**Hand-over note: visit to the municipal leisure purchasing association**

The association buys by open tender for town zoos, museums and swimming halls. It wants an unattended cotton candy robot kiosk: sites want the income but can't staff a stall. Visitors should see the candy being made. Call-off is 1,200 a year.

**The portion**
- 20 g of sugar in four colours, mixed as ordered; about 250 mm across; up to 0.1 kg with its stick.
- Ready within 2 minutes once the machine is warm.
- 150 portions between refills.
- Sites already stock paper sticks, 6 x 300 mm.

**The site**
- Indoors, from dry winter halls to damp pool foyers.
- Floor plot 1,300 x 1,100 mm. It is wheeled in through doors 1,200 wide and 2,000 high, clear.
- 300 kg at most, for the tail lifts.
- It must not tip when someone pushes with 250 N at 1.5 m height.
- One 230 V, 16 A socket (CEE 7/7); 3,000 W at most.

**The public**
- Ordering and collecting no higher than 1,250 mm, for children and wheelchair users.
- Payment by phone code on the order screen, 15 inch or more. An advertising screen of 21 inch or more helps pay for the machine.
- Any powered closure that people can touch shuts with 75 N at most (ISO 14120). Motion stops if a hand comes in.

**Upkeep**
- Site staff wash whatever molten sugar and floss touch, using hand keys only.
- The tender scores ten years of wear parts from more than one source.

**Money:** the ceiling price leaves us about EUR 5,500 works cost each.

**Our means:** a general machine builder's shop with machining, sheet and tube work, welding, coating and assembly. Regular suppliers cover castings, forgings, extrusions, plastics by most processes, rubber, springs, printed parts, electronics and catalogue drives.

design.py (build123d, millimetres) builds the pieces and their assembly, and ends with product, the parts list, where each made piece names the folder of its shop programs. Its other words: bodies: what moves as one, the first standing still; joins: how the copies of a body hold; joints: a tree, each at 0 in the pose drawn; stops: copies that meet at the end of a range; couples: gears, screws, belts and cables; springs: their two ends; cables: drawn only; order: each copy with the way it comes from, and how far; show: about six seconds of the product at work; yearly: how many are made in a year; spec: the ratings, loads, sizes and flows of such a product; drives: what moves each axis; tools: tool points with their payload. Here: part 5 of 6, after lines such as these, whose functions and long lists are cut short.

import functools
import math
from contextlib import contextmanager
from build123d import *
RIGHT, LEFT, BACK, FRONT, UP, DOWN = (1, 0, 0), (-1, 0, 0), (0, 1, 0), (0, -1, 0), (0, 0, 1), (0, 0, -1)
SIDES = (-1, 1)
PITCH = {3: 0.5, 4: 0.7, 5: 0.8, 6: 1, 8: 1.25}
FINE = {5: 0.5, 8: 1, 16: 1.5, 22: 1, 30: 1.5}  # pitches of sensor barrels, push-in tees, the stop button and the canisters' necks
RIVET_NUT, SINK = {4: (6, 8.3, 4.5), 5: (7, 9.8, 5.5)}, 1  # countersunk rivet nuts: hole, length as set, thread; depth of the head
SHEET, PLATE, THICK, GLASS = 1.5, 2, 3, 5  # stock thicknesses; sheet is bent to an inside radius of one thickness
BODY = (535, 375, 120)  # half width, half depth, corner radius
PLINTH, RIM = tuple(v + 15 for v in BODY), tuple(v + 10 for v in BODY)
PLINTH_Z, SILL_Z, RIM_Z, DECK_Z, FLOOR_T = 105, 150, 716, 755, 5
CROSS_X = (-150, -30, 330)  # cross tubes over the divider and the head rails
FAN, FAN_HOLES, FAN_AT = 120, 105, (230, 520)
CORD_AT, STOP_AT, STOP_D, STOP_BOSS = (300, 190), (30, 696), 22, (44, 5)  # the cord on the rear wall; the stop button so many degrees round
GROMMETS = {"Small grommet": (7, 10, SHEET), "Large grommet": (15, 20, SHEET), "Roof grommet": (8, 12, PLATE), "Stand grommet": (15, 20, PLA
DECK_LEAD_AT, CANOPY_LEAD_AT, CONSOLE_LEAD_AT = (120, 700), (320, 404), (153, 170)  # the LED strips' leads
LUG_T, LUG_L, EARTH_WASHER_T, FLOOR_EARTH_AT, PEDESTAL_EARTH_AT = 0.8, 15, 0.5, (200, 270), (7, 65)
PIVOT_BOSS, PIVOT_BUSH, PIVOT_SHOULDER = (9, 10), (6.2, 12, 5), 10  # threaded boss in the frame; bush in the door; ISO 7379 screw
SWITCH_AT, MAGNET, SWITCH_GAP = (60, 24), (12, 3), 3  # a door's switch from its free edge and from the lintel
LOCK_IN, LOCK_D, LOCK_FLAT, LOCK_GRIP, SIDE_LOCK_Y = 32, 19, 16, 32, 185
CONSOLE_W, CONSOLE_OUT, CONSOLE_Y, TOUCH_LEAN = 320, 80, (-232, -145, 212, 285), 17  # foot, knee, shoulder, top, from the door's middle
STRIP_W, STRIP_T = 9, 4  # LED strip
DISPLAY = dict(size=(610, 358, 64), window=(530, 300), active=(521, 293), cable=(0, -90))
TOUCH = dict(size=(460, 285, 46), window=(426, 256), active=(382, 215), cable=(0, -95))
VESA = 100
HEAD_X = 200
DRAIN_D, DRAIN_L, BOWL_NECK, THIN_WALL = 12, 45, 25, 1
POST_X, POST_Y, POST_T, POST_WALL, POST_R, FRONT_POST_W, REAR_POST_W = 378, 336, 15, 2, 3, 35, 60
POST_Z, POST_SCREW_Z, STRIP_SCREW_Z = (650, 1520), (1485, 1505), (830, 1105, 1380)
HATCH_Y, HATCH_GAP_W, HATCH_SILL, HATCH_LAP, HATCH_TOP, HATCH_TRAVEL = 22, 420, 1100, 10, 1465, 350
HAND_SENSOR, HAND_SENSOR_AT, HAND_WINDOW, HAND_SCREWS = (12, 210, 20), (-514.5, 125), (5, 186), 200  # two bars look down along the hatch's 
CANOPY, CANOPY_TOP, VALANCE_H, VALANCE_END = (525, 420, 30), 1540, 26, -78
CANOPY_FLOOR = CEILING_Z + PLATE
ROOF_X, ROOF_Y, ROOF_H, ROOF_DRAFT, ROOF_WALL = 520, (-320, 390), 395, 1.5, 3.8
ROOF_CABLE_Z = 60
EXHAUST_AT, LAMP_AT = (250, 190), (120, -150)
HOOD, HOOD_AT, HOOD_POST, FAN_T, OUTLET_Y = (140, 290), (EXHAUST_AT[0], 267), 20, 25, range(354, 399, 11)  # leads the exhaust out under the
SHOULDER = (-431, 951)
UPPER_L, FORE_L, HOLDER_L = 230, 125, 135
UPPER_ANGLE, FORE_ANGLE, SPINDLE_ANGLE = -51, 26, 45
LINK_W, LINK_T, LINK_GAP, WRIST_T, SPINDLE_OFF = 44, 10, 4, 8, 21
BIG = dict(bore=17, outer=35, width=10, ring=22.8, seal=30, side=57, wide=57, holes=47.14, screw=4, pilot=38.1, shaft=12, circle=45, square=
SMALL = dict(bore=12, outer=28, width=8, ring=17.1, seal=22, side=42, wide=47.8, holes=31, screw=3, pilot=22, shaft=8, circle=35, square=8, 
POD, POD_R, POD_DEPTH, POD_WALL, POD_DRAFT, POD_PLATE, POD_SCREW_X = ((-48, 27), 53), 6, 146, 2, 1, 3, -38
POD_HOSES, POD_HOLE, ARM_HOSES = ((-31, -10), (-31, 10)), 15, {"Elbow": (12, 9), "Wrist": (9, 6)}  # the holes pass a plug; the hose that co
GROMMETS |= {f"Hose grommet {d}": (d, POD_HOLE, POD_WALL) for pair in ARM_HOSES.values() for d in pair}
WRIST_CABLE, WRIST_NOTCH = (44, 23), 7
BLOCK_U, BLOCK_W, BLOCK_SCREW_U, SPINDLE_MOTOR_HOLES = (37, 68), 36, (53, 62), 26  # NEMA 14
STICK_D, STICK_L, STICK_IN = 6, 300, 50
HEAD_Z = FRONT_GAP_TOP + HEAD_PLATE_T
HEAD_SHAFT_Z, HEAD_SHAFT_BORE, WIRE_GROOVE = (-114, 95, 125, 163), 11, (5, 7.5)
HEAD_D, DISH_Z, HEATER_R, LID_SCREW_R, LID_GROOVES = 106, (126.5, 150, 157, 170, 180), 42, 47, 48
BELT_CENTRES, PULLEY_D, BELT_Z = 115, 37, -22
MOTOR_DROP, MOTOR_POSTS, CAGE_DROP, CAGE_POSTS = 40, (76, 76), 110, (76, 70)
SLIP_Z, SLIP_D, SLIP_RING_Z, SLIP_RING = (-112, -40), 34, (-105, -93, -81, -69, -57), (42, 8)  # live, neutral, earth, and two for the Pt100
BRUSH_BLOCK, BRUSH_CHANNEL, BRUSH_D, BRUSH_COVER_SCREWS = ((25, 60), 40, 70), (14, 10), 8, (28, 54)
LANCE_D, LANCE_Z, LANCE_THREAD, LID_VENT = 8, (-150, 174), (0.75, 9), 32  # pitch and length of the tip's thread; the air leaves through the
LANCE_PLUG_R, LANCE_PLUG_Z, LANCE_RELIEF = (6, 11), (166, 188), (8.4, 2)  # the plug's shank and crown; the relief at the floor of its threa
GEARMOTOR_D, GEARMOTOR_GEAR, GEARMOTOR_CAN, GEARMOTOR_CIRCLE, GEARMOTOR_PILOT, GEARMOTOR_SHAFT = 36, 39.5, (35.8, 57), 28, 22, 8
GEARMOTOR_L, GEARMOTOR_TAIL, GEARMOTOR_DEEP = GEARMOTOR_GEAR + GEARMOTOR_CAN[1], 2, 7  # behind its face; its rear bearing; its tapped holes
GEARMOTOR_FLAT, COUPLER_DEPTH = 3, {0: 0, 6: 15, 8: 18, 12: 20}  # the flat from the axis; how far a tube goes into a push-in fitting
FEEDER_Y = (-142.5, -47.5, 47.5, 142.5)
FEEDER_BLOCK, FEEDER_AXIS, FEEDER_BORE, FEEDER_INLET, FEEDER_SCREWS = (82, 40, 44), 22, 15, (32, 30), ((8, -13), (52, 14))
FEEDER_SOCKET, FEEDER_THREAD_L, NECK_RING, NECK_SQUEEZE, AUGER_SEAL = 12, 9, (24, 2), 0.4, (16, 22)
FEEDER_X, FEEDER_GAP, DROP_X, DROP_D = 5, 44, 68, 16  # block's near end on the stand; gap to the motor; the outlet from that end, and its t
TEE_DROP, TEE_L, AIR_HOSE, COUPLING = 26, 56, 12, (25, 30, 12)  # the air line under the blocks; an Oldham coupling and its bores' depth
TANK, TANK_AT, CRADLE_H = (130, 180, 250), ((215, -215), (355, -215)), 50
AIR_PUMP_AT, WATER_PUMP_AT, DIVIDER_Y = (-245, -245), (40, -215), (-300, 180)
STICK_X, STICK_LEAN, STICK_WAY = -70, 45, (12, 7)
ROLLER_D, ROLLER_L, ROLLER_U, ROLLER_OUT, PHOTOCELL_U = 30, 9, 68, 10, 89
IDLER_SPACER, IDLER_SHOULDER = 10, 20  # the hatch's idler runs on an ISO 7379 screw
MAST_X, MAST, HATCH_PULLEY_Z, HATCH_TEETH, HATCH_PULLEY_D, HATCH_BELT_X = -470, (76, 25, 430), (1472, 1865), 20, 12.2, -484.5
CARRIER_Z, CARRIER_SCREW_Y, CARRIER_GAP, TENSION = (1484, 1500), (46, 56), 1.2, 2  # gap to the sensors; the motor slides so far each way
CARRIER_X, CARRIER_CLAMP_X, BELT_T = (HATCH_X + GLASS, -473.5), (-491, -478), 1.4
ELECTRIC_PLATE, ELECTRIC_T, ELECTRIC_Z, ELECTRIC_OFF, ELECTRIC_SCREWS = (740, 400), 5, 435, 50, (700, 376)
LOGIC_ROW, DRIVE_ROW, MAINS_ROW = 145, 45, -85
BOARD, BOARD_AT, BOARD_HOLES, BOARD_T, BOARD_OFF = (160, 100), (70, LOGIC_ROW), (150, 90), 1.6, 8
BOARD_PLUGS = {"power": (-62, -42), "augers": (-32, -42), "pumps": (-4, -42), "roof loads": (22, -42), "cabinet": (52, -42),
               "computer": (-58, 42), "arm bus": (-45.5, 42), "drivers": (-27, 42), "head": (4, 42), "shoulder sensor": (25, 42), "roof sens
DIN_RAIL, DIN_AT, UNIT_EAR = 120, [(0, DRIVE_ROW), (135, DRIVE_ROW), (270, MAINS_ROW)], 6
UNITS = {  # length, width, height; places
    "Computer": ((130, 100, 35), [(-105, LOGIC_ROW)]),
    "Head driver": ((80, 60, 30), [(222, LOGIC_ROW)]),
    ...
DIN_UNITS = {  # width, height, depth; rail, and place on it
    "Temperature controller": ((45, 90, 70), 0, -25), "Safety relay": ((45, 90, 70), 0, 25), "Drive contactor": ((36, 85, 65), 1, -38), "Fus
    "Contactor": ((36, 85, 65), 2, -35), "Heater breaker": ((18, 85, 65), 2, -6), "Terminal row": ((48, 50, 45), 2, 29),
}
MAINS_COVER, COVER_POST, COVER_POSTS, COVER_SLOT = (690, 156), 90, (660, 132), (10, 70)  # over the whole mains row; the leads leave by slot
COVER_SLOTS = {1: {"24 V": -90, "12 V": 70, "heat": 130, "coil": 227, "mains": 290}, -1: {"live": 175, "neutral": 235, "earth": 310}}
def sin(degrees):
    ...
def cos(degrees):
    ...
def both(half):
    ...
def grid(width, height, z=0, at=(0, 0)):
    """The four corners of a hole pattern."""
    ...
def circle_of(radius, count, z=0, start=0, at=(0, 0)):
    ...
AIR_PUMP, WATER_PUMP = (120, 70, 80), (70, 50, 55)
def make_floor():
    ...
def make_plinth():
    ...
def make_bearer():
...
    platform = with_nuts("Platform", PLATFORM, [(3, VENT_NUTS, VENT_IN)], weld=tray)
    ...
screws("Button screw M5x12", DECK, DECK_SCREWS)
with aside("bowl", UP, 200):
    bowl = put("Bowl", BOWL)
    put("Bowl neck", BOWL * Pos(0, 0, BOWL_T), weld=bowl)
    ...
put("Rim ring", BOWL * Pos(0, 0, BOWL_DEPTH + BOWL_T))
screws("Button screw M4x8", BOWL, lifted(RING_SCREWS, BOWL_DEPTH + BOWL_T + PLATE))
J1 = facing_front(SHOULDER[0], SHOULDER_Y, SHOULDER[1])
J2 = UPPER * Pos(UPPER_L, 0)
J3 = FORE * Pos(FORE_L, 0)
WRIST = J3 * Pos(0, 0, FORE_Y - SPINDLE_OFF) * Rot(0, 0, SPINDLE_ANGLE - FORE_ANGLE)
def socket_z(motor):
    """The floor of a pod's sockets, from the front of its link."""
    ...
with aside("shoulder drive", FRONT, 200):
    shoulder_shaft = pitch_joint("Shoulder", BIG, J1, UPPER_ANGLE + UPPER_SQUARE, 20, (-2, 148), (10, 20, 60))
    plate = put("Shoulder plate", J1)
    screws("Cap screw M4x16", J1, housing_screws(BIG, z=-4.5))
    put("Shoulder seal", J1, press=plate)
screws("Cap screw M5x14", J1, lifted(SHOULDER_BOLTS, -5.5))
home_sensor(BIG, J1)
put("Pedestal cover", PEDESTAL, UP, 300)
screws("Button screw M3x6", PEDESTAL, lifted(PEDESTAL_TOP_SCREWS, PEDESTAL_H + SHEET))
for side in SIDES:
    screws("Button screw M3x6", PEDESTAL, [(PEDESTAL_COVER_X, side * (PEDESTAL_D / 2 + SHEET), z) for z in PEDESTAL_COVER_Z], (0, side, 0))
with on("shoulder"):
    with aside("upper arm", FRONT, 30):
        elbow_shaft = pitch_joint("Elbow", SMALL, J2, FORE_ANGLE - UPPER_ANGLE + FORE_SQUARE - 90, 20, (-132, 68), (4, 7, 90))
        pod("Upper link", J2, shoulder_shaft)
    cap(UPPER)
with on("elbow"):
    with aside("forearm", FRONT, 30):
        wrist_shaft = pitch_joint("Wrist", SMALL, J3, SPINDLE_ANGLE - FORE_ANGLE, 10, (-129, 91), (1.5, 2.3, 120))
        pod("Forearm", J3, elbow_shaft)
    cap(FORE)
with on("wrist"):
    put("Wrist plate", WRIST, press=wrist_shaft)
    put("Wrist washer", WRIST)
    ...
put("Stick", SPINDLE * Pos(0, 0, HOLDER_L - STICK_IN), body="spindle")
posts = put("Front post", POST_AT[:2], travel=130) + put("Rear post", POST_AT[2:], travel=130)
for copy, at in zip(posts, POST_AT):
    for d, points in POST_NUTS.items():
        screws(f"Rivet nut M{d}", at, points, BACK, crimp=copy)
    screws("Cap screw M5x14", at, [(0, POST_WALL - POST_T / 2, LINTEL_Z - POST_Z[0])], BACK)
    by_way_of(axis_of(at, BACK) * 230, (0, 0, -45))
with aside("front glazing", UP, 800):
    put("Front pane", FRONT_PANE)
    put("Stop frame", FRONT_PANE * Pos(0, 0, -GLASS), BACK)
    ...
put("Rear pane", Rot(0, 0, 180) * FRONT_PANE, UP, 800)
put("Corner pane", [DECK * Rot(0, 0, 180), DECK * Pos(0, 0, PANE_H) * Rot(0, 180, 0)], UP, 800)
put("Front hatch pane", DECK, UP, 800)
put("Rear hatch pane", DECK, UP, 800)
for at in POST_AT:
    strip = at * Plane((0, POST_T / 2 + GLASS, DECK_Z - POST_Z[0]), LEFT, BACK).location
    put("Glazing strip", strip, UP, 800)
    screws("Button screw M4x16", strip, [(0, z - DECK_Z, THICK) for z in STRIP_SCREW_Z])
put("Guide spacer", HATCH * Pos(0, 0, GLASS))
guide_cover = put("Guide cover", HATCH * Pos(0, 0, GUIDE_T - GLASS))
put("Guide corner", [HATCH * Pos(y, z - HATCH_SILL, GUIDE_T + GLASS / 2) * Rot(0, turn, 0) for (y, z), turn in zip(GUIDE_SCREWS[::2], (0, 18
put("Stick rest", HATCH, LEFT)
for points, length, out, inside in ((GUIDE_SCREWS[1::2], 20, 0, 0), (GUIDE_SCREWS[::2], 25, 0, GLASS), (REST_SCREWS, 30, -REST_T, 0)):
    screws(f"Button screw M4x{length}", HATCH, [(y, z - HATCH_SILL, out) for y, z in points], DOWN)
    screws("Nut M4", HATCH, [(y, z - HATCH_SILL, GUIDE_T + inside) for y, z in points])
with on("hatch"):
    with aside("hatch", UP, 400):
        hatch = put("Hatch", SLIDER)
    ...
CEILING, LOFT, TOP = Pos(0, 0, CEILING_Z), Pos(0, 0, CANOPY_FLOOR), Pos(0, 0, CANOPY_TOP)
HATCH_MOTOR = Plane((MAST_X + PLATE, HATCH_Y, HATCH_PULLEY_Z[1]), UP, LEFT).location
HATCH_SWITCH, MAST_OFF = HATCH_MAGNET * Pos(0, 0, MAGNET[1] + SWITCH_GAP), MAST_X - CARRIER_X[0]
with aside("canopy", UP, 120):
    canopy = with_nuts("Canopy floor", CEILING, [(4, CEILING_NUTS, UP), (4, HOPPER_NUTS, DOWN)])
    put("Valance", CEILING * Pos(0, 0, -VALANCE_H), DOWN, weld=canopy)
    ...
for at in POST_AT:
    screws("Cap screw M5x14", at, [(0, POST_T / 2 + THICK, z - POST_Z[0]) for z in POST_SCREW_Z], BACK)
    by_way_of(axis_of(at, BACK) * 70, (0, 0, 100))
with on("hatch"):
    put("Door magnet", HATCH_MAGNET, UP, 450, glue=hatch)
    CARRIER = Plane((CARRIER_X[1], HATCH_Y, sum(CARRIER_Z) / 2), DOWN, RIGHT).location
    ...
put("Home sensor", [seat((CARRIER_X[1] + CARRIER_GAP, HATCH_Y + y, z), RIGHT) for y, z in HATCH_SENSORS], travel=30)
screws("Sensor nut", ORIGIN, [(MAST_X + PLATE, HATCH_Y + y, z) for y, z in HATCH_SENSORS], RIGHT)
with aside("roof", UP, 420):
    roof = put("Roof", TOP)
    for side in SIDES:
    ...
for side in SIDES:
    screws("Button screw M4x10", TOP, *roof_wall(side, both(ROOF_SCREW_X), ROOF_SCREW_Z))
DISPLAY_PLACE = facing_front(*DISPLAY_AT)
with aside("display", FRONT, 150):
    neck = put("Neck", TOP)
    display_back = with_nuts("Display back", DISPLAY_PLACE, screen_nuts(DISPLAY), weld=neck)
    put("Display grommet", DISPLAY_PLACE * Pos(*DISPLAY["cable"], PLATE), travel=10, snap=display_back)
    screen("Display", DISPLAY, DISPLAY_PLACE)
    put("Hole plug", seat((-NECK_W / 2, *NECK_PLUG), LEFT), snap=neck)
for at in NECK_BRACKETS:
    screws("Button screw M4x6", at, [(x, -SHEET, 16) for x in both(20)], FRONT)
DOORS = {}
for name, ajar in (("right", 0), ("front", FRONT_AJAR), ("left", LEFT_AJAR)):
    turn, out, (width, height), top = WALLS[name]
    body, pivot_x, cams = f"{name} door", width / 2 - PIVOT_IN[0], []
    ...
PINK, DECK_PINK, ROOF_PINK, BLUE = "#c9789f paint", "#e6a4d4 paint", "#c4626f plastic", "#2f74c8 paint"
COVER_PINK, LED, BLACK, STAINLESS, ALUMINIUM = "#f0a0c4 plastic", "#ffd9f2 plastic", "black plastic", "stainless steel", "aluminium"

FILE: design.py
MADE = [  # material, finish, pieces
    ("mild steel S235", PINK, ["Floor", "Stop boss", "Bearer", "Upright", "Side upright", "Lintel", "Side rail", "Cross tube", "Top rail", "Post bracket"]),
    ("steel DC01", PINK, ["Plinth", "Cradle", "Door stop", "Front shell", "Rear shell", "Front door", "Side door", "Plain door", "Console", "Console cheek", "Touch back",
                          "Canopy floor", "Canopy band", "Canopy top", "Valance", "Mast", "Roof bracket", "Neck bracket"]),
    ("steel DC01", DECK_PINK, ["Tray", "Platform", "Platform side", "Collar", "Deck ring", "Rim", "Rim ring"]),
    ("mild steel S235", DECK_PINK, ["Pedestal", "Pedestal foot", "Pedestal top"]),
    ("steel DC01", "#c4626f paint", ["Neck", "Display back"]),
    ("steel DC01", "black paint", ["Pedestal cover", "Lock keeper"]),
    ("galvanised steel DX51D", "zinc steel", ["Divider", "Motor plate", "Mains cover", "Exhaust hood"]),
    ("stainless steel 304", STAINLESS, ["Front post", "Rear post", "Head rail", "Head spacer", "Cage plate", "Lance", "Stand", "Motor rail", "Vent", "Bowl", "Bowl neck", "Drain",
                                        "Mist ring", "Clamp bar", "Shaper bracket", "Roller bracket", "Hopper side", "Hopper motor end", "Hopper bearing end", "Trough", "Stick stop", "Belt clamp", "Nip spring"]),
    ("stainless steel 303", STAINLESS, ["Head shaft", "Auger", "Spindle", "Shoulder shaft", "Joint shaft"]),
    ("aluminium 6061-T6", BLUE, ["Shoulder plate", "Upper link", "Forearm", "Wrist plate", "Holder"]),
    ("aluminium 6061-T6", ALUMINIUM, ["Head housing", "Head plate", "Dish", "Lid", "Shoulder housing", "Joint housing", "Spindle block", "Slinger", "Nip lever"]),
    ("mild steel S235", "zinc steel", ["Carrier"]),  # the target of the hatch's inductive sensors
    ("aluminium 6061-T6", "#f0a0c4 paint", ["Cap"]),
    ("aluminium 5052-H32", ALUMINIUM, ["Lift fan", "Pod plate", "Glazing strip", "Electric plate"]),
    ("aluminium 5052-H32", "#c4626f paint", ["Service cover"]),
    ("brass C360", "brass", ["Slip ring"]),
    ("phenolic laminate", "#6b4226 plastic", ["Slip sleeve", "Brush block", "Brush cover"]),
    ("acetal (POM)", "white plastic", ["Feeder block", "Drum", "Mouth"]),
    ("acetal (POM)", "#30323c plastic", ["Shaper", "Stick rest"]),
    ("PTFE", "white plastic", ["Lance bush"]),
    ("PTFE", BLACK, ["Lance plug"]),
    ("silicone", "#d8d8d8 plastic", ["Clamp pad"]),
    ("ABS", COVER_PINK, ["Pod cover", "Spindle cover"]),
    ("ABS", "#d98fb4 plastic", ["Display bezel", "Touch bezel"]),
    ("ABS", ROOF_PINK, ["Roof", "Roof panel", "Roof boss"]),
    ("acrylic", "clear", ["Front pane", "Rear pane", "Stop frame", "Glass door", "Corner pane", "Front hatch pane", "Rear hatch pane", "Guide spacer", "Guide cover", "Guide corner", "Hatch"]),
    ("acrylic", "#c9789f plastic", ["Emblem ring"]),
    ("acrylic", "#7a2fc0 plastic", ["Emblem window"]),
    ("acrylic", "#ff1030 plastic", ["Disc"]),
    ("FR4", "green plastic", ["IO board"]),
]


def thread(d, start, way, length, male=False, pitch=None):
    return {"male": male, "d": d, "pitch": pitch or PITCH[d], "from": tuple(Vector(start)), "to": tuple(Vector(start) + Vector(way) * length)}


def nuts(d, mouths, way, length):
    return [thread(d, p, way, length) for p in mouths]


def bought(name, grams, finish="steel", material="steel", threads=None, **more):
    return {"bought": name, "grams": grams, "finish": finish, "material": material, **({"threads": threads} if threads else {}), **more}


def motor_set(name, sold_as, grams):
    """The parts of one motor: case, rotor, and encoder, brake and gear output where it has them."""
    _, square, screw, *_ = MOTORS[name]
    parts = {f"{name} {part}": bought(sold_as, g, "black paint" if part == "encoder" else "steel") for part, g in zip(("rotor", "encoder", "brake", "gear output"), grams[1:])}
    return {f"{name} motor": bought(sold_as, grams[0], "dark grey paint", threads=nuts(screw, grid(square, square), DOWN, 2 * screw + 1)), **parts}


def lock_set(kind, grip):
    name = f"quarter-turn cam lock 19 x {grip:.0f}"
    finish = "chrome" if kind == "Lock" else "black paint"
    return {f"{kind} barrel": bought(name, 35, finish, "zinc", [thread(LOCK_D, (0, 0, 0), DOWN, grip, True, 1)]),
            f"{kind} plug": bought(name, 20, "chrome", "zinc", [thread(4, (0, 0, -grip - 1.9), UP, 6.9)])}


def pulley(name, grams, sizes):
    bore, d, hub, _, screw = sizes
    rim = d / 2 + (2 if d < 20 else 3)
    return bought(name, grams, ALUMINIUM, "aluminium", [thread(screw, (rim, 0, hub / 2), LEFT, rim - bore / 2)] if screw else None)


STANDARDS = {"Button screw": "ISO7380", "Black screw": "ISO7380", "Cap screw": "ISO4762", "Pan screw": "ISO7045", "Set screw": "ISO4026", "Hex bolt": "ISO4017", "Nut": "ISO4032",
             "Nylon nut": "ISO7040", "Washer": "ISO7089", "Clinch nut": "CLINCH", "Insert": "INSERT"}
PULLEYS = {"Head pulley": (20, PULLEY_D, 8.5, 17, 5), "Motor pulley": (8, PULLEY_D, 8.5, 17, 5), "Hatch pulley": (5, HATCH_PULLEY_D, 7, 7, 3), "Hatch idler": (6, HATCH_PULLEY_D, 0, 7, 0)}
SHOULDERS = {"Pivot screw": PIVOT_SHOULDER, "Idler screw": IDLER_SHOULDER}
SPACERS = {"Board standoff": (3, BOARD_OFF, 6), "Motor post": (5, MOTOR_DROP, 8), "Cage post": (5, CAGE_DROP, 8), "Stop post": (5, 20, 10), "Cover post": (5, COVER_POST, 8), "Hood post": (4, HOOD_POST, 6)}
SENSORS = {"Home sensor": (5, 25), "Photocell": (5, 25), "Door switch": (8, 35)}
CASTOR, HINGE, GEARMOTOR = "levelling castor 63 mm, 500 kg", "butt hinge 44 x 30 for acrylic", "planetary gear motor 36 mm, 24 V, 60 rpm, 3 N m"
BOUGHT = {
    **{name: {"bought": f"{standard} {name.split()[-1]}", **({"finish": "blackened steel"} if kind == "Black screw" else {})}
       for name in AT for kind, standard in STANDARDS.items() if name.startswith(kind + " M")},
    **{f"{kind} bearing {ring} ring": {"bought": f"BEARING {size}"} for kind, size in (("Shoulder", 6003), ("Joint", 6001), ("Spindle", 688), ("Head", 6004)) for ring in ("inner", "outer")},
    **motor_set("Shoulder", "closed-loop stepper NEMA 23 24 V 3 A 1.2 N m with power-off brake 0.6 N m and planetary gearbox 20:1", (1150, 220, 60, 190, 260)),
    **motor_set("Elbow", "closed-loop stepper NEMA 17 24 V 1.7 A 0.42 N m with RS-485 driver, power-off brake 0.2 N m and planetary gearbox 20:1", (390, 55, 25, 85, 90)),
    **motor_set("Wrist", "closed-loop stepper NEMA 17 24 V 1.3 A 0.26 N m with RS-485 driver, power-off brake 0.2 N m and planetary gearbox 10:1", (290, 45, 25, 85, 70)),
    **motor_set("Spindle", "closed-loop stepper NEMA 14 24 V 1.2 A 0.18 N m with RS-485 driver", (150, 35, 20)),
    **motor_set("Hatch", "closed-loop stepper NEMA 17 24 V 1.3 A 0.26 N m with power-off brake 0.2 N m", (180, 45, 25, 85)),
    **motor_set("Head", "brushless motor 57 mm 24 V 200 W with Hall sensors", (950, 300)),
    "Gear motor gearbox": bought(GEARMOTOR, 182, threads=nuts(3, circle_of(GEARMOTOR_CIRCLE / 2, 4, start=45), DOWN, GEARMOTOR_DEEP)),
    "Gear motor": bought(GEARMOTOR, 215, "grey zinc steel"), "Gear motor shaft": bought(GEARMOTOR, 11),
    "Motor plug": bought("keyed crimp plug, 6 ways, 3 mm pitch, 5 A", 4, BLACK, "PA6 V0"),
    "Castor plate": bought(CASTOR, 380, "zinc steel"), "Castor body": bought(CASTOR, 480, "#a89c9c paint", "aluminium"), "Castor wheel": bought(CASTOR, 100, BLACK, "PA6"),
    "Castor foot": bought(CASTOR, 190, BLACK), "Castor thumb wheel": bought(CASTOR, 30, "#c0281e plastic", "PA6"),
    "Weld nut": bought("DIN 929 weld nut M8", 6, PINK, threads=[thread(8, (0, 0, 0), UP, NUTS[8][1])]),
    "Weld boss": bought("threaded weld boss M5 16 x 50, with a foot 40 x 3", 95, PINK, threads=[thread(5, (0, 0, 0), UP, ELECTRIC_OFF)]),
    "Pivot boss": bought("threaded weld boss M5 9 x 10", 3.5, PINK, threads=[thread(5, (0, 0, 0), UP, PIVOT_BOSS[1])]),
    "Lever boss": bought("threaded weld boss M5 9 x 10, stainless", 3.5, STAINLESS, "stainless steel", [thread(5, (0, 0, 0), UP, PIVOT_BOSS[1])]),
    "Pivot bush": bought("steel spacer 6.2 x 12 x 5", 3.3, PINK), "Door magnet": {"bought": "MAGNET 12x3"},
    **{f"Rivet nut M{d}": bought(f"blind rivet nut M{d}, countersunk head, sheet 1.7-3.5", 0.35 * d, STAINLESS, "stainless steel", [thread(d, (0, 0, -length), UP, tapped_l)])
       for d, (_, length, tapped_l) in RIVET_NUT.items()},
    **{name: bought(f"push-in union {hose} to {tube}, food grade" if hose else f"push-in cap {tube}, food grade", tube + hose // 2, "grey plastic", "acetal") for name, (tube, hose) in FITTINGS.items()},
    "Tee": bought("push-in swivel tee 12, branch M16 x 1.5, food grade", 32, "grey plastic", "acetal", [thread(DROP_D, (0, 0, 0), UP, FEEDER_THREAD_L - 1, True, FINE[DROP_D])]),
    "Coupling": bought("Oldham coupling 25 x 30, bores 8, 3 N m", 30, ALUMINIUM, "aluminium", [thread(4, (COUPLING[0] / 2, 0, z), LEFT, (COUPLING[0] - GEARMOTOR_SHAFT) / 2) for z in COUPLING_SET_Z]),
    "Gland": bought("cable gland M20 x 1.5", 12, BLACK, "PA6", [thread(20, (0, 0, 0), DOWN, 9, True, 1.5)]),
    "Gland nut": bought("gland lock nut M20 x 1.5", 3, BLACK, "PA6", [thread(20, (0, 0, 0), UP, 5, pitch=1.5)]),
    **lock_set("Lock", LOCK_GRIP), **lock_set("Glass lock", GLASS_LOCK_GRIP),
    "Lock nut": bought("cam lock nut M19 x 1", 4, "zinc steel", threads=[thread(LOCK_D, (0, 0, 0), UP, 3, pitch=1)]),
    "Switch nut": {"bought": "ISO4035 M8x1"}, "Sensor nut": {"bought": "ISO4035 M5x0.5"},
    "Lock cam": bought("straight lock cam 45", 12, "zinc steel"),
    "Hinge fixed leaf": bought(HINGE, 14, "black paint", "zinc"), "Hinge door leaf": bought(HINGE, 11, "black paint", "zinc"),
    **{name: bought(f"shoulder screw 6 x {length}, M5, ISO 7379", 3.5 + length / 4, threads=[thread(5, (0, 0, -length - SHOULDER_THREAD[0]), DOWN, SHOULDER_THREAD[1] - SHOULDER_THREAD[0], True)])
       for name, length in SHOULDERS.items()},
    **{name: bought(f"hexagon standoff M{d} x {length}", round(0.07 * d * length), "zinc steel", threads=[thread(d, (0, 0, 0), DOWN, stud, True), thread(d, (0, 0, length), DOWN, 2 * d)])
       for name, (d, length, stud) in SPACERS.items()},
    "Pivot washer": bought("acetal thrust washer 6 x 12 x 3", 0.4, "white plastic", "acetal"),
    "Wrist washer": bought("large washer M4 12 x 1", 0.8),
    "Earth lug": bought("ring terminal M4, 2.5 mm2", 1, "brass", "brass"), "Earth washer": bought("serrated lock washer DIN 6798 A 4.3", 0.2),
    **{name: bought(f"rubber grommet {hole} x {bore}, {t} mm panel", round(0.1 * hole, 1), "black rubber", "rubber EPDM") for name, (bore, hole, t) in GROMMETS.items()},
    "Idler spacer": bought("steel spacer 6.1 x 9 x 10", 2.7),
    "Head nut": bought("self-locking slotted round nut M20 x 1", 22, STAINLESS, "stainless steel", [thread(20, (0, 0, 0), UP, 6, pitch=1)]),
    "Key": bought("parallel key DIN 6885 A 5 x 5 x 20", 3),
    "Shoulder seal": bought("shaft seal 17 x 30 x 7 FKM", 6, "black rubber", "rubber FKM"), "Joint seal": bought("shaft seal 12 x 22 x 7 FKM", 4, "black rubber", "rubber FKM"),
    "Lance seal": bought("shaft seal 8 x 12 x 3 FKM, food grade", 0.4, "black rubber", "rubber FKM"), "Auger seal": bought("shaft seal 16 x 22 x 3 FKM, food grade", 1, "black rubber", "rubber FKM"),
    "Grip ring": {"bought": "ORING 5.5x1.8", "material": "silicone"}, "Neck ring": {"bought": "ORING 24x2", "material": "silicone"},
    "Head pulley": pulley("timing pulley HTD 5M 24 teeth, bore 20", 55, PULLEYS["Head pulley"]), "Motor pulley": pulley("timing pulley HTD 5M 24 teeth, bore 8", 75, PULLEYS["Motor pulley"]),
    "Hatch pulley": pulley("timing pulley GT2 20 teeth, bore 5", 6, PULLEYS["Hatch pulley"]), "Hatch idler": pulley("idler pulley GT2 20 teeth, bore 6", 4, PULLEYS["Hatch idler"]),
    "Head belt": bought("timing belt HTD 5M 15 x 350", 20, "black rubber", "rubber"), "Hatch belt": bought("timing belt GT2 6, open, 826 long", 7, "black rubber", "rubber"),
    "Feed roller": bought("drive roller 30 x 9, polyurethane 90 Shore A on an aluminium hub, bore 8", 13, "#e08a20 plastic", "rubber", [thread(3, (7, 0, 3), LEFT, 3)]),
    "Idle roller": bought("idle roller 30 x 9, polyurethane 90 Shore A on a bronze bush, bore 6", 10, "#e08a20 plastic", "rubber"),
    "Heater": bought("ring heater 230 V 1200 W with Pt1000, ceramic terminal block, thermostat and thermal fuse", 120, STAINLESS, "stainless steel"),
    "Brush": bought("copper-graphite brush 6 x 4 in a sprung, knurled tube holder", 6, "brass", "brass"),
    "Canister": bought("sugar canister 1 l with airtight lid, slide gate and neck M30 x 1.5", 110, "white plastic", "PP", [thread(FEEDER_INLET[1], (0, 0, NECK_NOSE), UP, NECK_L - NECK_NOSE, True, FINE[FEEDER_INLET[1]])]),
    "Tank": bought("water can 5 l", 380, "white plastic", "HDPE"),
    "Air pump": bought("diaphragm air pump 24 V 30 W, 40 l/min at 0.1 bar, continuous duty", 750, "dark grey paint"), "Water pump": bought("peristaltic water pump 24 V 10 W, 0.5 l/min", 220, BLACK, "PP"),
    "Fan": bought("fan 120 x 25 24 V 4 W", 150, BLACK, "PBT", nuts(4, grid(FAN_HOLES, FAN_HOLES), UP, FAN_T)), "Filter": bought("fan filter 120 with guard", 45, "white plastic", "ABS"),
    "Lamp": bought("LED panel lamp 12 V 8 W", 140, "white plastic", "aluminium"), "Humidity sensor": bought("humidity and temperature sensor 5 V", 20, "white plastic", "ABS"),

    **{name: bought(sold_as, grams, STAINLESS, "stainless steel", [thread(SENSORS[name][0], (0, 0, 0), UP, SENSORS[name][1], True, FINE[SENSORS[name][0]])])
       for name, sold_as, grams in (("Home sensor", "inductive sensor M5 24 V, range 2.5 mm", 5), ("Photocell", "diffuse photocell M5 24 V", 4), ("Door switch", "magnetic door interlock switch M8, two reed contacts, range 8 mm", 12))},
    "Hand sensor": bought("reflex safety light curtain 24 V 2 W, range 0.4 m, with blanking", 70, "black paint", "aluminium", nuts(3, [(0, y, 0) for y in both(HAND_SCREWS / 2)], UP, 8)),
    "Logic supply": bought("enclosed power supply 12 V 150 W, 12.5 A", 480, ALUMINIUM, "aluminium"), "Motion supply": bought("enclosed power supply 24 V 600 W, 25 A", 950, ALUMINIUM, "aluminium"),
    "Computer": bought("fanless computer 12 V 15 W, two video outputs, 4G", 450, "black paint", "aluminium"),
    "Head driver": bought("brushless motor driver 24 V 15 A", 180, "black paint", "aluminium"), "Stepper driver": bought("closed-loop stepper driver 24 V 5 A with brake output", 280, "black paint", "aluminium"),
    "Stop button": bought("contact block 2 NC with ring nut, for a 22 mm emergency stop", 45, "dark grey plastic", "PC V0", [thread(STOP_D, (0, 0, 0), DOWN, STOP_BARREL, pitch=FINE[STOP_D])]),
    "Stop button head": bought("emergency stop mushroom head 40, latching, for a 22 mm hole", 35, "red plastic", "PC", [thread(STOP_D, (0, 0, 0), DOWN, STOP_BARREL, True, FINE[STOP_D])]),
    "Mains filter": bought("mains filter 250 V 16 A", 170, "zinc steel"), "Heater relay": bought("solid state relay 230 V 25 A on a heat sink", 260, "black paint", "aluminium"),
    "DIN rail": bought("DIN rail 35 x 7.5 x 120", 41, "zinc steel"),
    "Temperature controller": bought("DIN rail temperature controller 24 V, Pt1000, RS-485", 160, "dark grey plastic", "PC V0"),
    "Safety relay": bought("safety relay 24 V, three two-channel inputs, monitored reset", 240, "yellow plastic", "PC V0"),
    "Contactor": bought("contactor 2 poles 230 V 25 A with mirror contact, coil 24 V", 210, "grey plastic", "PC V0"),
    "Drive contactor": bought("contactor 2 poles 24 V DC 25 A with mirror contact, coil 24 V", 210, "grey plastic", "PC V0"),
    "Breaker": bought("main switch and circuit breaker RCBO, 2 poles, 16 A 30 mA, in its enclosure", 320, "white plastic", "PC V0"),
    "Heater breaker": bought("circuit breaker 230 V B 6 A", 110, "white plastic", "PC V0"),
    "Terminal row": bought("row of 8 terminal blocks 4 mm2", 80, "grey plastic", "PA6 V0"), "Fuse row": bought("row of 12 blade fuse terminals 32 V with their returns", 190, "dark grey plastic", "PA6 V0"),
    "Mains plug": bought("mains plug CEE 7/7 16 A", 45, BLACK, "PVC"),
    **{kind: bought(name, grams, BLACK, threads=nuts(4, grid(VESA, VESA, PLATE), UP, 8)) for kind, name, grams in (("Display", "open-frame monitor 23.6 inch 12 V 25 W", 3600), ("Touch", "open-frame touch monitor 17.3 inch 12 V 15 W", 2500))},
    "Display LCD": bought("open-frame monitor 23.6 inch 12 V 25 W", 900, "#a9bfdc plastic", "glass"), "Touch LCD": bought("open-frame touch monitor 17.3 inch 12 V 15 W", 500, "#a9bfdc plastic", "glass"),
    "Deck light": bought("LED neon strip 12 V 18 W, 3.5 m", 160, LED, "silicone"), "Canopy light": bought("LED neon strip 12 V 19 W, 3.7 m", 170, LED, "silicone"),
    "Console light": bought("LED neon strip 12 V 2.5 W, 0.45 m", 20, LED, "silicone"),
    "Emblem light": bought("round LED light box 12 V 6 W", 260, "white plastic", "aluminium"), "Disc light": bought("LED ring board 12 V 6 W", 70, "white plastic", "aluminium"),
    "Hole plug": bought("hole plug 19", 2, BLACK, "PA6"),
    "Stick": bought("paper stick 6 x 300", 6, "white plastic", "card", prop=True),
}
PIECES = {name: {"folder": name.lower().replace(" ", "_"), "material": material, "finish": finish} for material, finish, names in MADE for name in names} | BOUGHT
PIECES["Head shaft"]["threads"] = [thread(20, (0, 0, HEAD_SHAFT_Z[3]), DOWN, HEAD_SHAFT_Z[3] - THREAD_RELIEF[2], True, 1)]
PIECES["Lance"]["threads"] = [thread(LANCE_D, (0, 0, LANCE_Z[1]), DOWN, LANCE_THREAD[1], True, LANCE_THREAD[0])]
PIECES["Lance plug"]["threads"] = [thread(LANCE_D, (0, 0, LANCE_PLUG_Z[0]), UP, LANCE_RELIEF_Z[0] - LANCE_PLUG_Z[0], pitch=LANCE_THREAD[0])]

# ---------------------------------------------------------------- cables and hoses
#
# Mains, 230 V 16 A: plug, cord gland, two-pole RCBO in its enclosure (main switch and fuse), terminal row, filter and both supplies, all under the mains cover.
#   Heater, 1,200 W, 5.2 A: filter, 6 A breaker, contactor, solid state relay, double-insulated leads, two slip rings, and 0.75 mm2 wires to its terminal block.
#   Earth: from the cord by the terminal row to the electrical plate, and from a stud each to the frame, the deck, the head's plate, and a slip ring for the heater's sheath.
# 12 V 12.5 A, logic supply, by the fuse row: computer and screens (4.7 A, fuse 7.5 A), lamp and canopy strip (2.3 A, fuse 3 A), deck strip and two doors' lights (2.9 A, three fuses 2 A).
# 24 V 25 A, motion supply. Always on, by two 2 A fuses: safety relay, coils and temperature controller; the I/O board's logic, its sensors and fan, and the encoders.
#   Through the drive contactor: head driver (8.3 A, fuse 15 A), shoulder and hatch drivers, the arm's hose (4.6 A) and the board's loads (3.5 A), with a 5 A fuse each.
# 5 V 0.1 A, made on the I/O board: its controller, the step inputs of the drivers, and the humidity sensor.
# Stop circuit, on two channels: stop button, three door switches and, while the hatch is open, the two hand sensors, whose beams are blanked where the floss passes.
#   The safety relay drops both contactors, and all four brakes fall in. The board hears of it on "cabinet", and resets it once both mirror contacts have shut.
#   The hatch's own switch cuts the heater's contactor and the head driver's enable as soon as the hatch lifts. The glass door opens only once the front door has swung its touchscreen away.
# Shoulder motor, brake and encoder: driver 1, by its own lead through the tray; its home sensor: the board's "shoulder sensor" plug.
# Elbow, wrist and spindle carry their drivers, which also work their brakes and read their home sensors. Six cores in the black hose, plugged from pod to pod,
#   feed them: switched 24 V, logic 24 V, return, screen, and the RS-485 pair from the board's "arm bus" plug.
# Hatch motor, brake and encoder: driver 2, up the left rear post. Each driver has its own enable and alarm line. Head motor and Hall sensors: head driver, set by the board's "head" plug.
# Pt1000, 3.7 ohm a degree against under 1 ohm in the brushes: two slip rings, to the temperature controller. The computer sets and reads that by RS-485;
#   its output works the solid state relay in series with the board's heat switch.
# Augers, pumps, stick drum, feed roller, both fans, heat and reset: the board's twelve low-side switches ("augers", "pumps", "roof loads", "cabinet").
# Hatch limits: "roof sensors", up the left rear post. Screens: power, video and touch from the computer.
# Air: pump, a tee under each auger, hose, lance, its plug, head, and out through the lid. Water: tank, pump, mist ring, bowl, drain or overflow, waste tank.
#   The air also cools and purges the lance: the board starts the pump before it shuts the heat switch, and keeps it on, between portions too, until the head is under 100 C.
#   If the air has stopped while the head was hot, no auger turns until it has run again for two minutes.
# Cores that run together are drawn as one cable, also where it goes on from unit to unit, and cable ties are left off

CABLES = []
WIRE, EARTH, CLEAR_HOSE = "grey rubber", "#7fae2a rubber", "white rubber"


def via(frame, point, way):
    """A point and the way that a cable runs through it."""
    return (frame * Pos(point)).position, axis_of(frame, way)


def back(*points):
    """The same points, passed the other way."""
    return [(p[0], -p[1]) for p in points[::-1]]


def cable(d, finish, *points):
    """Points are (place, way), or just a place; a name says which body carries those that follow."""
    body, stops = "frame", []
    for p in points:
        if isinstance(p, str):
            body = p
        else:
            stops.append((body, *map(Vector, p)) if len(p) == 2 else (body, Vector(p), None))
    places = [p for _, p, _ in stops]
    ways = [(b - a).normalized() for a, b in zip(places, places[1:])]
    through = [[body, [round(v, 1) for v in p], [round(v, 3) for v in (way or a + b).normalized()]] for (body, p, way), a, b in zip(stops, ways[:1] + ways, ways + ways[-1:])]
    CABLES.append({"d": d, "finish": finish, "through": through})


def terminal(name, x=0, k=0):
    """A terminal on the electrical plate, and the way out of it. On the DIN rail, k says which row: -1 below, 1 above."""
    if name in BOARD_PLUGS:
        return via(ELECTRIC * Pos(*BOARD_AT), (BOARD_PLUGS[name][0] + x, BOARD_PLUGS[name][1], BOARD_OFF + BOARD_T), UP)
    if name in DIN_UNITS:
        (_, h, d), rail, at = DIN_UNITS[name]
        return via(ELECTRIC * Pos(*DIN_AT[rail]), (at + x, k * (h / 2 - 8) if h > 60 else k * 12, d - 22 * (h > 60)), UP)
    (_, w, h), places = UNITS[name]
    return via(ELECTRIC * Pos(*places[k]), (x, 5 - w / 2, h / 2), UP)


def link_up(d, a, b, out=90, finish=WIRE):
    """A lead between two terminals, in an arch that stands so far off the plate."""
    y, run = ELECTRIC.position.Y - out, b[0] - a[0]
    run, lead = Vector(run.X, 0, run.Z).normalized(), min(25, run.length / 3)
    cable(d, finish, a, *[(Vector(p.X, y, p.Z), run) for p in (a[0] + run * lead, b[0] - run * lead)], *back(b))


def off_plate(start, out=100):
    """From a terminal straight out into the cabinet."""
    return start, (Vector(start[0].X, ELECTRIC.position.Y - out + 30, start[0].Z), start[1])


def off_stud(lug):
    """From an earth stud's ring terminal."""
    return via(lug, (0, 0, 0), RIGHT), via(lug, (18, 0, 22), UP)


def over_plate(x, y, out, way):
    return via(ELECTRIC, (x, y, out), way)


def by_slot(name, *start):
    """From a terminal under the mains cover out through one of its slots."""
    side = 1 if name in COVER_SLOTS[1] else -1
    (x, _, z), edge = terminal(*start)[0], MAINS_ROW + side * MAINS_COVER[1] / 2
    way, y = Vector(COVER_SLOTS[side][name] - x, edge + ELECTRIC_Z - z), z - ELECTRIC_Z
    arch = [over_plate(x + k * way.X, y + k * way.Y, COVER_POST - 14, way) for k in (0.1, 0.6)] if way.length > 70 else []
    return terminal(*start), *arch, over_plate(COVER_SLOTS[side][name], edge, COVER_SLOT[1] - 8, (0, side, 0))


def onto(out, way, *end):
    """Down onto a terminal from an arch that runs this way."""
    at, run = terminal(*end)[0], axis_of(ELECTRIC, way).normalized()
    return (Vector(at.X, ELECTRIC.position.Y - out, at.Z) - run * 22, run), *back(terminal(*end))


def fuse(k):
    """One of the fuse row's twelve outlets."""
    return "Fuse row", 6 * k - 33, 1


# Mains and the plate's own wiring
cable(9, "black rubber", via(PLUG, (0, 0, -55), DOWN), (CORD_AT[0], BODY[1] + 60, 30), ((CORD_AT[0], BODY[1] + 80, 140), UP), via(CORD, (0, 0, 24), DOWN), via(CORD, (0, 0, -55), DOWN),
      ((385, 262, 270), UP), ((385, 235, 385), UP), ((340, 215, 440), LEFT), *back(*off_plate(terminal("Breaker", 20), 105)))
cable(7, WIRE, *by_slot("mains", "Terminal row", -9, 1), *back(terminal("Breaker")))
cable(3, EARTH, *by_slot("earth", "Terminal row", 11, -1), via(PLATE_EARTH[0], (30, 0, 25), DOWN), via(PLATE_EARTH[0], (0, 0, 0), LEFT))
cable(3, EARTH, *off_stud(PLATE_EARTH[2]), (175, 272, 215), *back(*off_stud(FLOOR_EARTH)))
cable(7, WIRE, *by_slot("24 V", "Motion supply", 90), over_plate(-60, 15, 105, RIGHT), *onto(105, RIGHT, "Fuse row", -12, -1))
cable(6, WIRE, *by_slot("12 V", "Logic supply", 58), *onto(92, RIGHT, "Fuse row", -30, -1))
cable(3, WIRE, *by_slot("heat", "Heater relay", 0), over_plate(100, 14, 118, LEFT), *onto(118, LEFT, "Temperature controller", 15, -1))
cable(3, WIRE, *by_slot("coil", "Contactor", -8, 1), over_plate(200, 12, 128, LEFT), *onto(128, LEFT, "Safety relay", 0, -1))
for d, a, b, out in ((6, ("Terminal row", -15, -1), ("Mains filter", 20), 82), (5, ("Mains filter", -20), ("Motion supply", -85), 68), (5, ("Mains filter", -10), ("Logic supply", -45), 55),
                     (4, ("Mains filter", 10), ("Heater breaker", 0, -1), 75), (4, ("Mains filter", 0), ("Contactor", 0, 1), 72), (4, ("Heater breaker", 0, 1), ("Contactor", 9, 1), 65),
                     (4, ("Contactor", -9, -1), ("Heater relay", -20), 78), (7, ("Fuse row", 6, -1), ("Drive contactor", 9, -1), 78), (7, ("Drive contactor", 9, 1), ("Fuse row", 27, -1), 90),
                     (5, fuse(0), ("Computer", -50), 100), (3, fuse(1), ("Safety relay", 15, 1), 78), (3, ("Safety relay", -15, -1), ("Temperature controller", 5, -1), 70),
                     (4, fuse(2), ("power",), 86), (4, fuse(3), ("power", 4), 93), (5, fuse(4), ("Stepper driver", -40, 0), 126), (5, fuse(5), ("Stepper driver", -40, 1), 110),
                     (6, fuse(11), ("Head driver", -25), 70), (3, ("arm bus",), fuse(6), 112), (3, ("Safety relay", 15, -1), ("Drive contactor", -9, -1), 72),
                     (4, ("Computer", 50), ("computer",), 60), (3, ("Computer", 38), ("Temperature controller", -15, 1), 72), (3, ("head",), ("Head driver", -12), 55),
                     (3, ("cabinet", -8), ("Safety relay", 5, 1), 84), (3, ("cabinet", -3), ("Temperature controller", 15, 1), 92), (3, ("Safety relay", -5, 1), ("Head driver", 0), 120),
                     *[(4, ("drivers", 6 * k - 3), ("Stepper driver", 40, k), 78 + 8 * k) for k in range(2)]):
    link_up(d, terminal(*a), terminal(*b), out)

# Arm
PEDESTAL_HOLE = [via(PEDESTAL, (x, y, 0), UP) for x, y in ((-8, 8), (9, 0), (-6, -10))]
GLAND_IN, GLAND_OUT = via(HOSE, (0, 0, -12), UP), via(HOSE, (0, 0, 24), UP)
# The hose hangs free, in a loop wide enough to flex gently as the elbow pod passes the gland and at the top of the shoulder's range
SHOULDER_LOOP = [((-280, 205, 950), (4, 5, -1)), ((-255, 310, 840), (-3, 0, -4)), ((-295, 270, 800), (-2, -6, -1))]


def pod_hose(frame, motor, k):
    """From one of a pod's plugs out through its cover."""
    x, y = POD_HOSES[k]
    return [via(frame, (x, -y, z), DOWN) for z in (socket_z(motor) - PLUG_SIZE[2], -SMALL["back"] - POD_DEPTH - 3)]


cable(7, "black rubber", *off_plate(terminal("Stepper driver", 10, 0)), (-330, 222, 520), (-410, 205, 640), PEDESTAL_HOLE[1], via(J1, (9, -BIG["side"] / 2, -120), BACK))
cable(6, "black rubber", *off_plate(terminal(*fuse(6)), 170), ((-160, 196, 500), LEFT), (-380, 230, 590), (-440, 200, 660), PEDESTAL_HOLE[0], ((-397, 200, 900), UP), GLAND_IN)
cable(ARM_HOSES["Elbow"][0], "black rubber", GLAND_IN, GLAND_OUT, "shoulder", *SHOULDER_LOOP, *back(*pod_hose(J2, "Elbow", 0)))
cable(ARM_HOSES["Wrist"][0], "black rubber", "shoulder", *pod_hose(J2, "Elbow", 1), "elbow", ((-262, 252, 785), RIGHT), *back(*pod_hose(J3, "Wrist", 0)))
cable(ARM_HOSES["Wrist"][1], "black rubber", "elbow", *pod_hose(J3, "Wrist", 1), (-170, 228, 812), ((-160, 175, 895), FRONT), "wrist", via(WRIST, (*WRIST_CABLE, -WRIST_T - 3), UP), via(WRIST, (*WRIST_CABLE, 2), UP),
      via(WRIST, (BLOCK_U[0] - 8, BLOCK_W / 2, SPINDLE_OFF), (-1, -1, 1)))
cable(3, WIRE, *off_plate(terminal("shoulder sensor"), 120), (-150, 205, 620), (-390, 200, 635), PEDESTAL_HOLE[2], (-470, 110, 860), ((-480, 83, 930), UP), via(J1, (-37, 0, collar_z(BIG) - BIG["back"]), RIGHT))
cable(3, EARTH, *off_stud(PLATE_EARTH[1]), (-130, 212, 265), (-360, 205, 560), (-415, 185, 670), via(PEDESTAL, (7, 11, 0), UP), via(PEDESTAL, (7, 28, 22), BACK), via(PEDESTAL_EARTH, (0, 0, 0), LEFT))
for body, frame, motor in (("shoulder", J2, "Elbow"), ("elbow", J3, "Wrist")):
    z = collar_z(SMALL) - SMALL["back"]
    cable(2, WIRE, body, via(frame, (-34, 0, z), LEFT), via(frame, (-42, 0, z - 10), DOWN), via(frame, (-38, 0, socket_z(motor) + SOCKET_FLOOR - 1), DOWN))

# Head
cable(7, WIRE, *off_plate(terminal("Head driver", 15)), (160, 200, 530), via(HEAD_MOTOR, (0, BIG["side"] / 2, -75), FRONT))
BRUSH_LEADS = [(3, -3.1, WIRE, [*by_slot("live", "Heater relay", 20), over_plate(185, -185, 100, UP)]), (3, 3.1, WIRE, [*by_slot("neutral", "Contactor", 0, -1), over_plate(240, -185, 100, UP)]),
               (3, 0, EARTH, [*off_stud(PLATE_EARTH[4]), over_plate(215, -185, 100, UP)]),
               (2, -5.8, WIRE, off_plate(terminal("Temperature controller", -15, -1), 180)), (2, 5.8, WIRE, off_plate(terminal("Temperature controller", -9, -1), 180))]
for k, (d, y, finish, start) in enumerate(BRUSH_LEADS):
    x, z = HEAD_X + BRUSH_BLOCK[0][1] - 3, HEAD_Z + SLIP_RING_Z[k]
    cable(d, finish, *start, (x + 10, 110 + 10 * k, 430), (x, y, 480), ((x, y, HEAD_Z + CAGE_Z - 4), UP), ((x, y, z - 9), UP), ((x - 5, y / 2, z), (-1, 0, 1)))
cable(3, EARTH, *off_stud(PLATE_EARTH[3]), (40, 205, 265), (90, 190, 350), (95, 180, 590), via(HEAD_EARTH, (35, 0, 0), LEFT), via(HEAD_EARTH, (0, 0, 0), LEFT))
ROTOR_WIRES = [(1.6, 0.8, -1.6), (1.6, 0.8, 1.6), (1.6, 0.8, 0), (0.8, 1.7, -0.8), (0.8, 1.7, 0.8)]  # PTFE wires, and their places in the shaft's groove
for z, (d, out, y) in zip(SLIP_RING_Z, ROTOR_WIRES):
    r, top = WIRE_GROOVE[1] + out, DISH_Z[1] - HEATER_TERMINALS[2] / 2 - out
    cable(d, "white rubber", "head", via(HEAD, (SLIP_D / 2, 0, z), LEFT), via(HEAD, (12, 0, z), LEFT), via(HEAD, (r, y, z + 4), UP), via(HEAD, (r, y, top - 6), UP),
          via(HEAD, (r + 6, y, top), RIGHT), via(HEAD, (HEATER_TERMINALS[0], y, top), RIGHT))

# Sugar, air and water
TEE_ENDS = [via(FEEDERS, (x, y + side * (TEE_L / 2 - COUPLER_DEPTH[AIR_HOSE]), -TEE_DROP), BACK) for x, y, _ in TEE_AT for side in SIDES]
x, _, z = TEE_ENDS[0][0]
cable(AIR_HOSE, CLEAR_HOSE, via(FLOOR, (*AIR_PUMP_AT, AIR_PUMP[2]), UP), ((-310, -255, z), LEFT), ((x + 50, -255, z), LEFT), ((x, -205, z), BACK), TEE_ENDS[0])
for start, end in zip(TEE_ENDS[1::2], TEE_ENDS[2::2]):
    cable(AIR_HOSE, CLEAR_HOSE, start, end)
cable(AIR_HOSE, CLEAR_HOSE, TEE_ENDS[-1], ((x, 200, z), BACK), ((x + 45, 245, z + 15), RIGHT), ((-365, 195, 365), (1, -2, 1)), ((-290, 110, 420), FRONT), ((CROSS_X[0] - 15, 0, SILL_Z + 300), RIGHT),
      ((HEAD_X - 70, 0, 415), RIGHT), via(LANCE_FOOT, (0, 0, 0), DOWN))
TANK_NECKS = [via(FLOOR, (x, y + 45, SHEET + TANK[2] + 25), UP) for x, y in TANK_AT]
cable(6, CLEAR_HOSE, via(FLOOR, (TANK_AT[0][0], TANK_AT[0][1] + 45, 8), UP), TANK_NECKS[0], ((150, -185, 470), LEFT), via(FLOOR, (WATER_PUMP_AT[0] + 15, WATER_PUMP_AT[1], WATER_PUMP[2]), DOWN))
cable(6, CLEAR_HOSE, via(FLOOR, (WATER_PUMP_AT[0] - 15, WATER_PUMP_AT[1], WATER_PUMP[2]), UP), (40, -150, 600), ((70, -105, 680), (0, 1, 1)), via(MIST_FOOT, (0, 0, 0), DOWN))
for side, foot in zip(SIDES, DRAIN_FEET):
    x, y = TANK_AT[1][0] + 7 * side, TANK_AT[1][1] + 45
    cable(DRAIN_D, CLEAR_HOSE, via(foot, (0, 0, 0), UP), (foot.position.X + 15, -118, 660), (x - 30, y + 10, 550 + 20 * side), *[via(FLOOR, (x, y, z), DOWN) for z in (SHEET + TANK[2] + 25, 200)])
for k, y in enumerate(FEEDER_Y):
    tail = via(FEEDERS, (RAIL_X + PLATE + GEARMOTOR_L + GEARMOTOR_TAIL, y, FEEDER_AXIS), LEFT)
    cable(4, WIRE, *off_plate(terminal("augers", 5 * k - 7.5), 120 + 4 * k), ((-160, 192 + 5 * k, 450), LEFT), (-205 - 6 * k, y + 30, 365), tail)
for x, size, at in ((-3, AIR_PUMP, AIR_PUMP_AT), (3, WATER_PUMP, WATER_PUMP_AT)):
    cable(4, WIRE, *off_plate(terminal("pumps", x), 150), (at[0] + 50, 205, 450), (at[0] + 45, 200, 260), (at[0] + 40, at[1] + 100, 175), via(FLOOR, (at[0], at[1] + size[1] / 2, 25), FRONT))
cable(4, WIRE, *off_plate(terminal("cabinet", 8), 90), (250, 250, 615), ((300, 305, 642), BACK), ((300, 335, 642), BACK), via(REAR_FAN, (40, FAN / 2, 12), FRONT))

# Doors: the stop circuit, touchscreen and lights; they carry 24 V at most
SWITCH_TAILS = {name: via(at, (0, SWITCH_Y + SENSORS["Door switch"][1], -SWITCH_AT[1]), BACK) for name, at in DOOR_STOPS.items()}
STOP_TAILS = [via(STOP, (x, 0, -STOP_BOSS[1] - STOP_BLOCK[2]), DOWN) for x in both(10)]
cable(4, WIRE, *off_plate(terminal("Safety relay", 10, 1), 160), (440, 180, 610), (450, -110, 660), *back(SWITCH_TAILS["right"]))
cable(4, WIRE, SWITCH_TAILS["right"], (440, -280, 635), (0, -320, 640), (-290, -310, 630), *back(SWITCH_TAILS["front"]))
cable(4, WIRE, SWITCH_TAILS["front"], (-380, -270, 640), (-465, -150, 660), (-465, 110, 668), *back(SWITCH_TAILS["left"]))
cable(4, WIRE, SWITCH_TAILS["left"], (-458, 200, 678), (-440, 258, 690), *back(STOP_TAILS[1]))
cable(4, WIRE, STOP_TAILS[0], (-430, 278, 692), (-350, 275, 690), (-270, 270, 680), (-190, 215, 630), (-70, 185, 570), *back(*off_plate(terminal("Safety relay", -15, 1), 130)))
# Each door's leads cross to it in a hanging loop beside its pivot, with slack for the whole swing
TO_FRONT_DOOR = [(60, 160, 560), (-60, 100, 590), (-60, -250, 590), ((300, -325, 620), (2, -1, 0)), "front door", via(DOORS["front"], (305, -40, -35), LEFT), via(DOORS["front"], (150, 110, -70), (-3, 2, 0))]
cable(7, "black rubber", *off_plate(terminal("Computer", 25)), *TO_FRONT_DOOR, via(DOORS["front"], (100, 170, -10), UP), via(DOORS["front"] * TOUCH_PLACE, (*TOUCH["cable"], -12), UP), via(DOORS["front"] * TOUCH_PLACE, (*TOUCH["cable"], 20), UP))
cable(4, WIRE, *off_plate(terminal(*fuse(7)), 160), (-40, 140, 570), (-80, 40, 570), (-90, -250, 570), ((300, -325, 605), (2, -1, 0)), "front door",
      via(DOORS["front"], (305, -25, -25), LEFT), via(DOORS["front"], (150, 80, -45), (-3, 2, 0)), via(DOORS["front"], (110, 130, -10), UP), via(DOORS["front"], (80, 90, CONSOLE_OUT - SHEET - THICK - 22), UP))
cable(4, WIRE, *off_plate(terminal(*fuse(8)), 160), ((-160, 188, 535), LEFT), (-330, 225, 540), (-420, 235, 480), (-495, 120, 470), ((-500, -130, 600), FRONT), "left door",
      *[via(DOORS["left"], p, way) for p, way in (((150, -30, -30), LEFT), ((30, 0, -40), LEFT), ((0, 0, -12), UP), ((0, 0, 4), UP), ((40, 0, 22), RIGHT), ((97, 0, 3), DOWN))])
for side in SIDES:
    x, y = side * CONSOLE_LEAD_AT[0], CONSOLE_LEAD_AT[1]
    cable(4, WIRE, "front door", via(DOORS["front"], (side * 60, 110, CONSOLE_OUT - SHEET - THICK - 22), DOWN), via(DOORS["front"], (side * 110, 150, 30), (side, 0.6, 0)),
          via(DOORS["front"], (x, y, CONSOLE_OUT - 14), UP), via(DOORS["front"], (x, y, CONSOLE_OUT), UP))
x, z = DECK_LEAD_AT
cable(4, WIRE, *off_plate(terminal(*fuse(9)), 110), (x + 30, 235, 600), (x + 8, 280, 660), ((x, BODY[1] - 45, z - 8), (0, 2, 1)), ((x, BODY[1] - 6, z), BACK), ((x, BODY[1] + 3, z), BACK),
      ((x + 12, RIM[1] + 7, z + 16), UP), ((x + 20, RIM[1] + STRIP_T / 2, DECK_Z - 4 - STRIP_W), UP))

# Roof: up the rear posts, on both sides of their screws
def up_post(side, off):
    x = side * (POST_X + off)
    return [((side * (POST_X + abs(off)), 305, 585), BACK), ((x, POST_Y, POST_Z[0] - 2), UP), ((x, POST_Y, POST_Z[1] + 4), UP)]


cable(5, WIRE, *off_plate(terminal("Stepper driver", 10, 1), 100), ((-200, 210, 470), LEFT), (-370, 215, 530), *up_post(-1, 21), (-420, 200, 1750), via(HATCH_MOTOR, (0, 60, -29), FRONT), via(HATCH_MOTOR, (0, SMALL["side"] / 2, -29), FRONT))
cable(7, WIRE, *off_plate(terminal("roof loads"), 110), ((-160, 212, 545), LEFT), (-330, 235, 560), *up_post(-1, 12), ((-300, 270, 1590), (1, -1, 0)), (-70, 190, 1540), via(ROLLER, (0, 0, -GEARMOTOR_L - GEARMOTOR_TAIL), UP))
cable(4, WIRE, via(ROLLER, (-9, 0, -GEARMOTOR_L), DOWN), (40, 150, 1570), (250, 100, 1810), via(DRUM, (0, 30, -GEARMOTOR_L - 25), FRONT), via(DRUM, (0, 0, -GEARMOTOR_L - GEARMOTOR_TAIL), UP))
cable(4, WIRE, via(ROLLER, (9, 0, -GEARMOTOR_L), DOWN), (40, 150, 1480), via(LOFT, (EXHAUST_AT[0] - FAN / 2, EXHAUST_AT[1] - 40, 12), RIGHT))
cable(7, "black rubber", *off_plate(terminal("Computer", 0), 150), (340, 215, 530), *up_post(1, 20), (270, 200, 1620), (140, 0, 1590), (30, -200, 1600), via(TOP, (0, ROOF_Y[0] + 10, ROOF_CABLE_Z), FRONT),
      via(DISPLAY_PLACE, (*DISPLAY["cable"], -12), UP), via(DISPLAY_PLACE, (*DISPLAY["cable"], 20), UP))
cable(4, WIRE, *off_plate(terminal(*fuse(10)), 110), (330, 215, 530), *up_post(1, 11), (270, 200, 1560), (190, 60, 1520), (140, -100, 1500), via(LOFT, (LAMP_AT[0] + 2.5, LAMP_AT[1], 6), DOWN), via(CEILING, (LAMP_AT[0] + 2.5, LAMP_AT[1], 0), DOWN))
x, y = CANOPY_LEAD_AT
cable(4, WIRE, via(CEILING, (LAMP_AT[0] - 2.5, LAMP_AT[1], 0), UP), via(LOFT, (LAMP_AT[0] - 2.5, LAMP_AT[1], 6), UP), (200, -150, 1510), (x + 25, -60, 1500), (x + 20, 280, 1520), via(TOP, (x, y, -14), UP), via(TOP, (x, y, 4), UP), via(TOP, (x + 16, y + 9, 18), (2, 1, 0)), via(TOP, (x + 32, CANOPY[1] + STRIP_T / 2, 0), DOWN))
SENSOR_FORK = via(LOFT, (-400, 150, 90), FRONT)
cable(5, WIRE, *off_plate(terminal("roof sensors"), 100), ((40, 215, 605), LEFT), ((-320, 215, 590), LEFT), *up_post(-1, -14), (-385, 260, 1570), SENSOR_FORK)
for y, z in HATCH_SENSORS:
    cable(2, WIRE, SENSOR_FORK, (-420, HATCH_Y + y + 30, (z + 1550) / 2), ((CARRIER_X[1] + CARRIER_GAP + SENSORS["Home sensor"][1], HATCH_Y + y, z), LEFT))
cable(2, WIRE, SENSOR_FORK, (-300, 110, 1545), (-60, 80, 1530), via(PHOTOCELL, (0, 0, SENSORS["Photocell"][1]), DOWN))
cable(2, WIRE, SENSOR_FORK, (-330, 130, 1520), (-110, 220, 1500), via(LOFT, (*HUMIDITY_AT, 6), DOWN), via(CEILING, (*HUMIDITY_AT, 0), DOWN))

GUARD_FORK = via(LOFT, (-440, 200, 50), FRONT)
cable(5, WIRE, *off_plate(terminal("Safety relay", -10, 1), 150), ((-160, 195, 560), LEFT), (-310, 235, 575), *up_post(-1, -22), (-375, 280, 1560), GUARD_FORK)
for side in SIDES:  # a lead for each of the switch's contacts
    tail = SENSORS["Door switch"][1]
    cable(3, WIRE, GUARD_FORK, (-420, 90, 1492 + 3 * side), *[via(HATCH_SWITCH, (2 * side, 0, z), DOWN) for z in (tail + 25, tail)])

for side, at, first in zip(SIDES, HAND_SENSORS, ([(-405, 30, 1520), (-440, -200, 1510)], [])):  # round the edges of the rising hatch
    cable(3, WIRE, GUARD_FORK, *first, ((-485, 275 * side, 1505), LEFT), ((at[0], 245 * side, 1503), (0, -side, 0)), via(LOFT * Pos(at), (0, 85 * side, HAND_SENSOR[2]), DOWN))


def pose(x, z, angle):
    """The joints' values that put the wrist here, with the stick at this angle."""
    dx, dz = x - SHOULDER[0], z - SHOULDER[1]
    bend = math.degrees(math.acos((dx ** 2 + dz ** 2 - UPPER_L ** 2 - FORE_L ** 2) / (2 * UPPER_L * FORE_L)))
    upper = math.degrees(math.atan2(dz, dx) - math.atan2(FORE_L * sin(bend), UPPER_L + FORE_L * cos(bend)))
    return {"shoulder": round(upper - UPPER_ANGLE, 2), "elbow": round(bend - FORE_ANGLE + UPPER_ANGLE, 2), "wrist": round(angle - upper - bend - SPINDLE_ANGLE + FORE_ANGLE, 2)}


def under_magazine(k):
    """On the stick's line, so many steps short of the place where the rollers push a stick right home in the holder."""
    u = ROLLER_U - STICK_L - (HOLDER_L - STICK_IN) - PICK_STEP * k
    return pose(STICK_X + u * cos(STICK_LEAN), CANOPY_FLOOR + u * sin(STICK_LEAN), STICK_LEAN)


PICK_STEP, PICK_STEPS = 17, 5


if __name__ == "__main__":
    assembly = Compound(children=[
        AT["Floor"][0] * make_floor(),  # Floor-1
        *[at * make_ring(5, *PIVOT_BOSS) for at in AT["Pivot boss"]],  # Pivot boss
        *[at * make_plinth() for at in AT["Plinth"]],  # Plinth
        *[at * make_bearer() for at in AT["Bearer"]],  # Bearer
        *[at * make_nut(8) for at in AT["Weld nut"]],  # Weld nut
        AT["Cradle"][0] * make_cradle(),  # Cradle-1
        *[at * make_upright() for at in AT["Upright"]],  # Upright
        *[at * make_side_upright() for at in AT["Side upright"]],  # Side upright
        *[at * make_lintel() for at in AT["Lintel"]],  # Lintel
        *[at * make_side_rail() for at in AT["Side rail"]],  # Side rail
        *[at * make_cross_tube() for at in AT["Cross tube"]],  # Cross tube
        *[at * make_top_rail() for at in AT["Top rail"]],  # Top rail
        *[at * make_door_stop() for at in AT["Door stop"]],  # Door stop
        AT["Front shell"][0] * make_front_shell(),  # Front shell-1
        AT["Rear shell"][0] * make_rear_shell(),  # Rear shell-1
        *[at * make_weld_boss() for at in AT["Weld boss"]],  # Weld boss
        AT["Stop boss"][0] * make_stop_boss(),  # Stop boss-1
        *[at * make_rivet_nut(5) for at in AT["Rivet nut M5"]],  # Rivet nut M5
        *[at * make_ring(4.3, 8, EARTH_WASHER_T) for at in AT["Earth washer"]],  # Earth washer
        *[at * make_earth_lug() for at in AT["Earth lug"]],  # Earth lug
        *[at * make_castor_plate() for at in AT["Castor plate"]],  # Castor plate
        *[at * make_castor_body() for at in AT["Castor body"]],  # Castor body
        *[at * make_castor_wheel() for at in AT["Castor wheel"]],  # Castor wheel
        *[at * make_castor_foot() for at in AT["Castor foot"]],  # Castor foot
        *[at * make_castor_thumb_wheel() for at in AT["Castor thumb wheel"]],  # Castor thumb wheel
        *[at * make_sensor(*SENSORS["Door switch"]) for at in AT["Door switch"]],  # Door switch
        *[at * make_nut(8, 13, 4) for at in AT["Switch nut"]],  # Switch nut
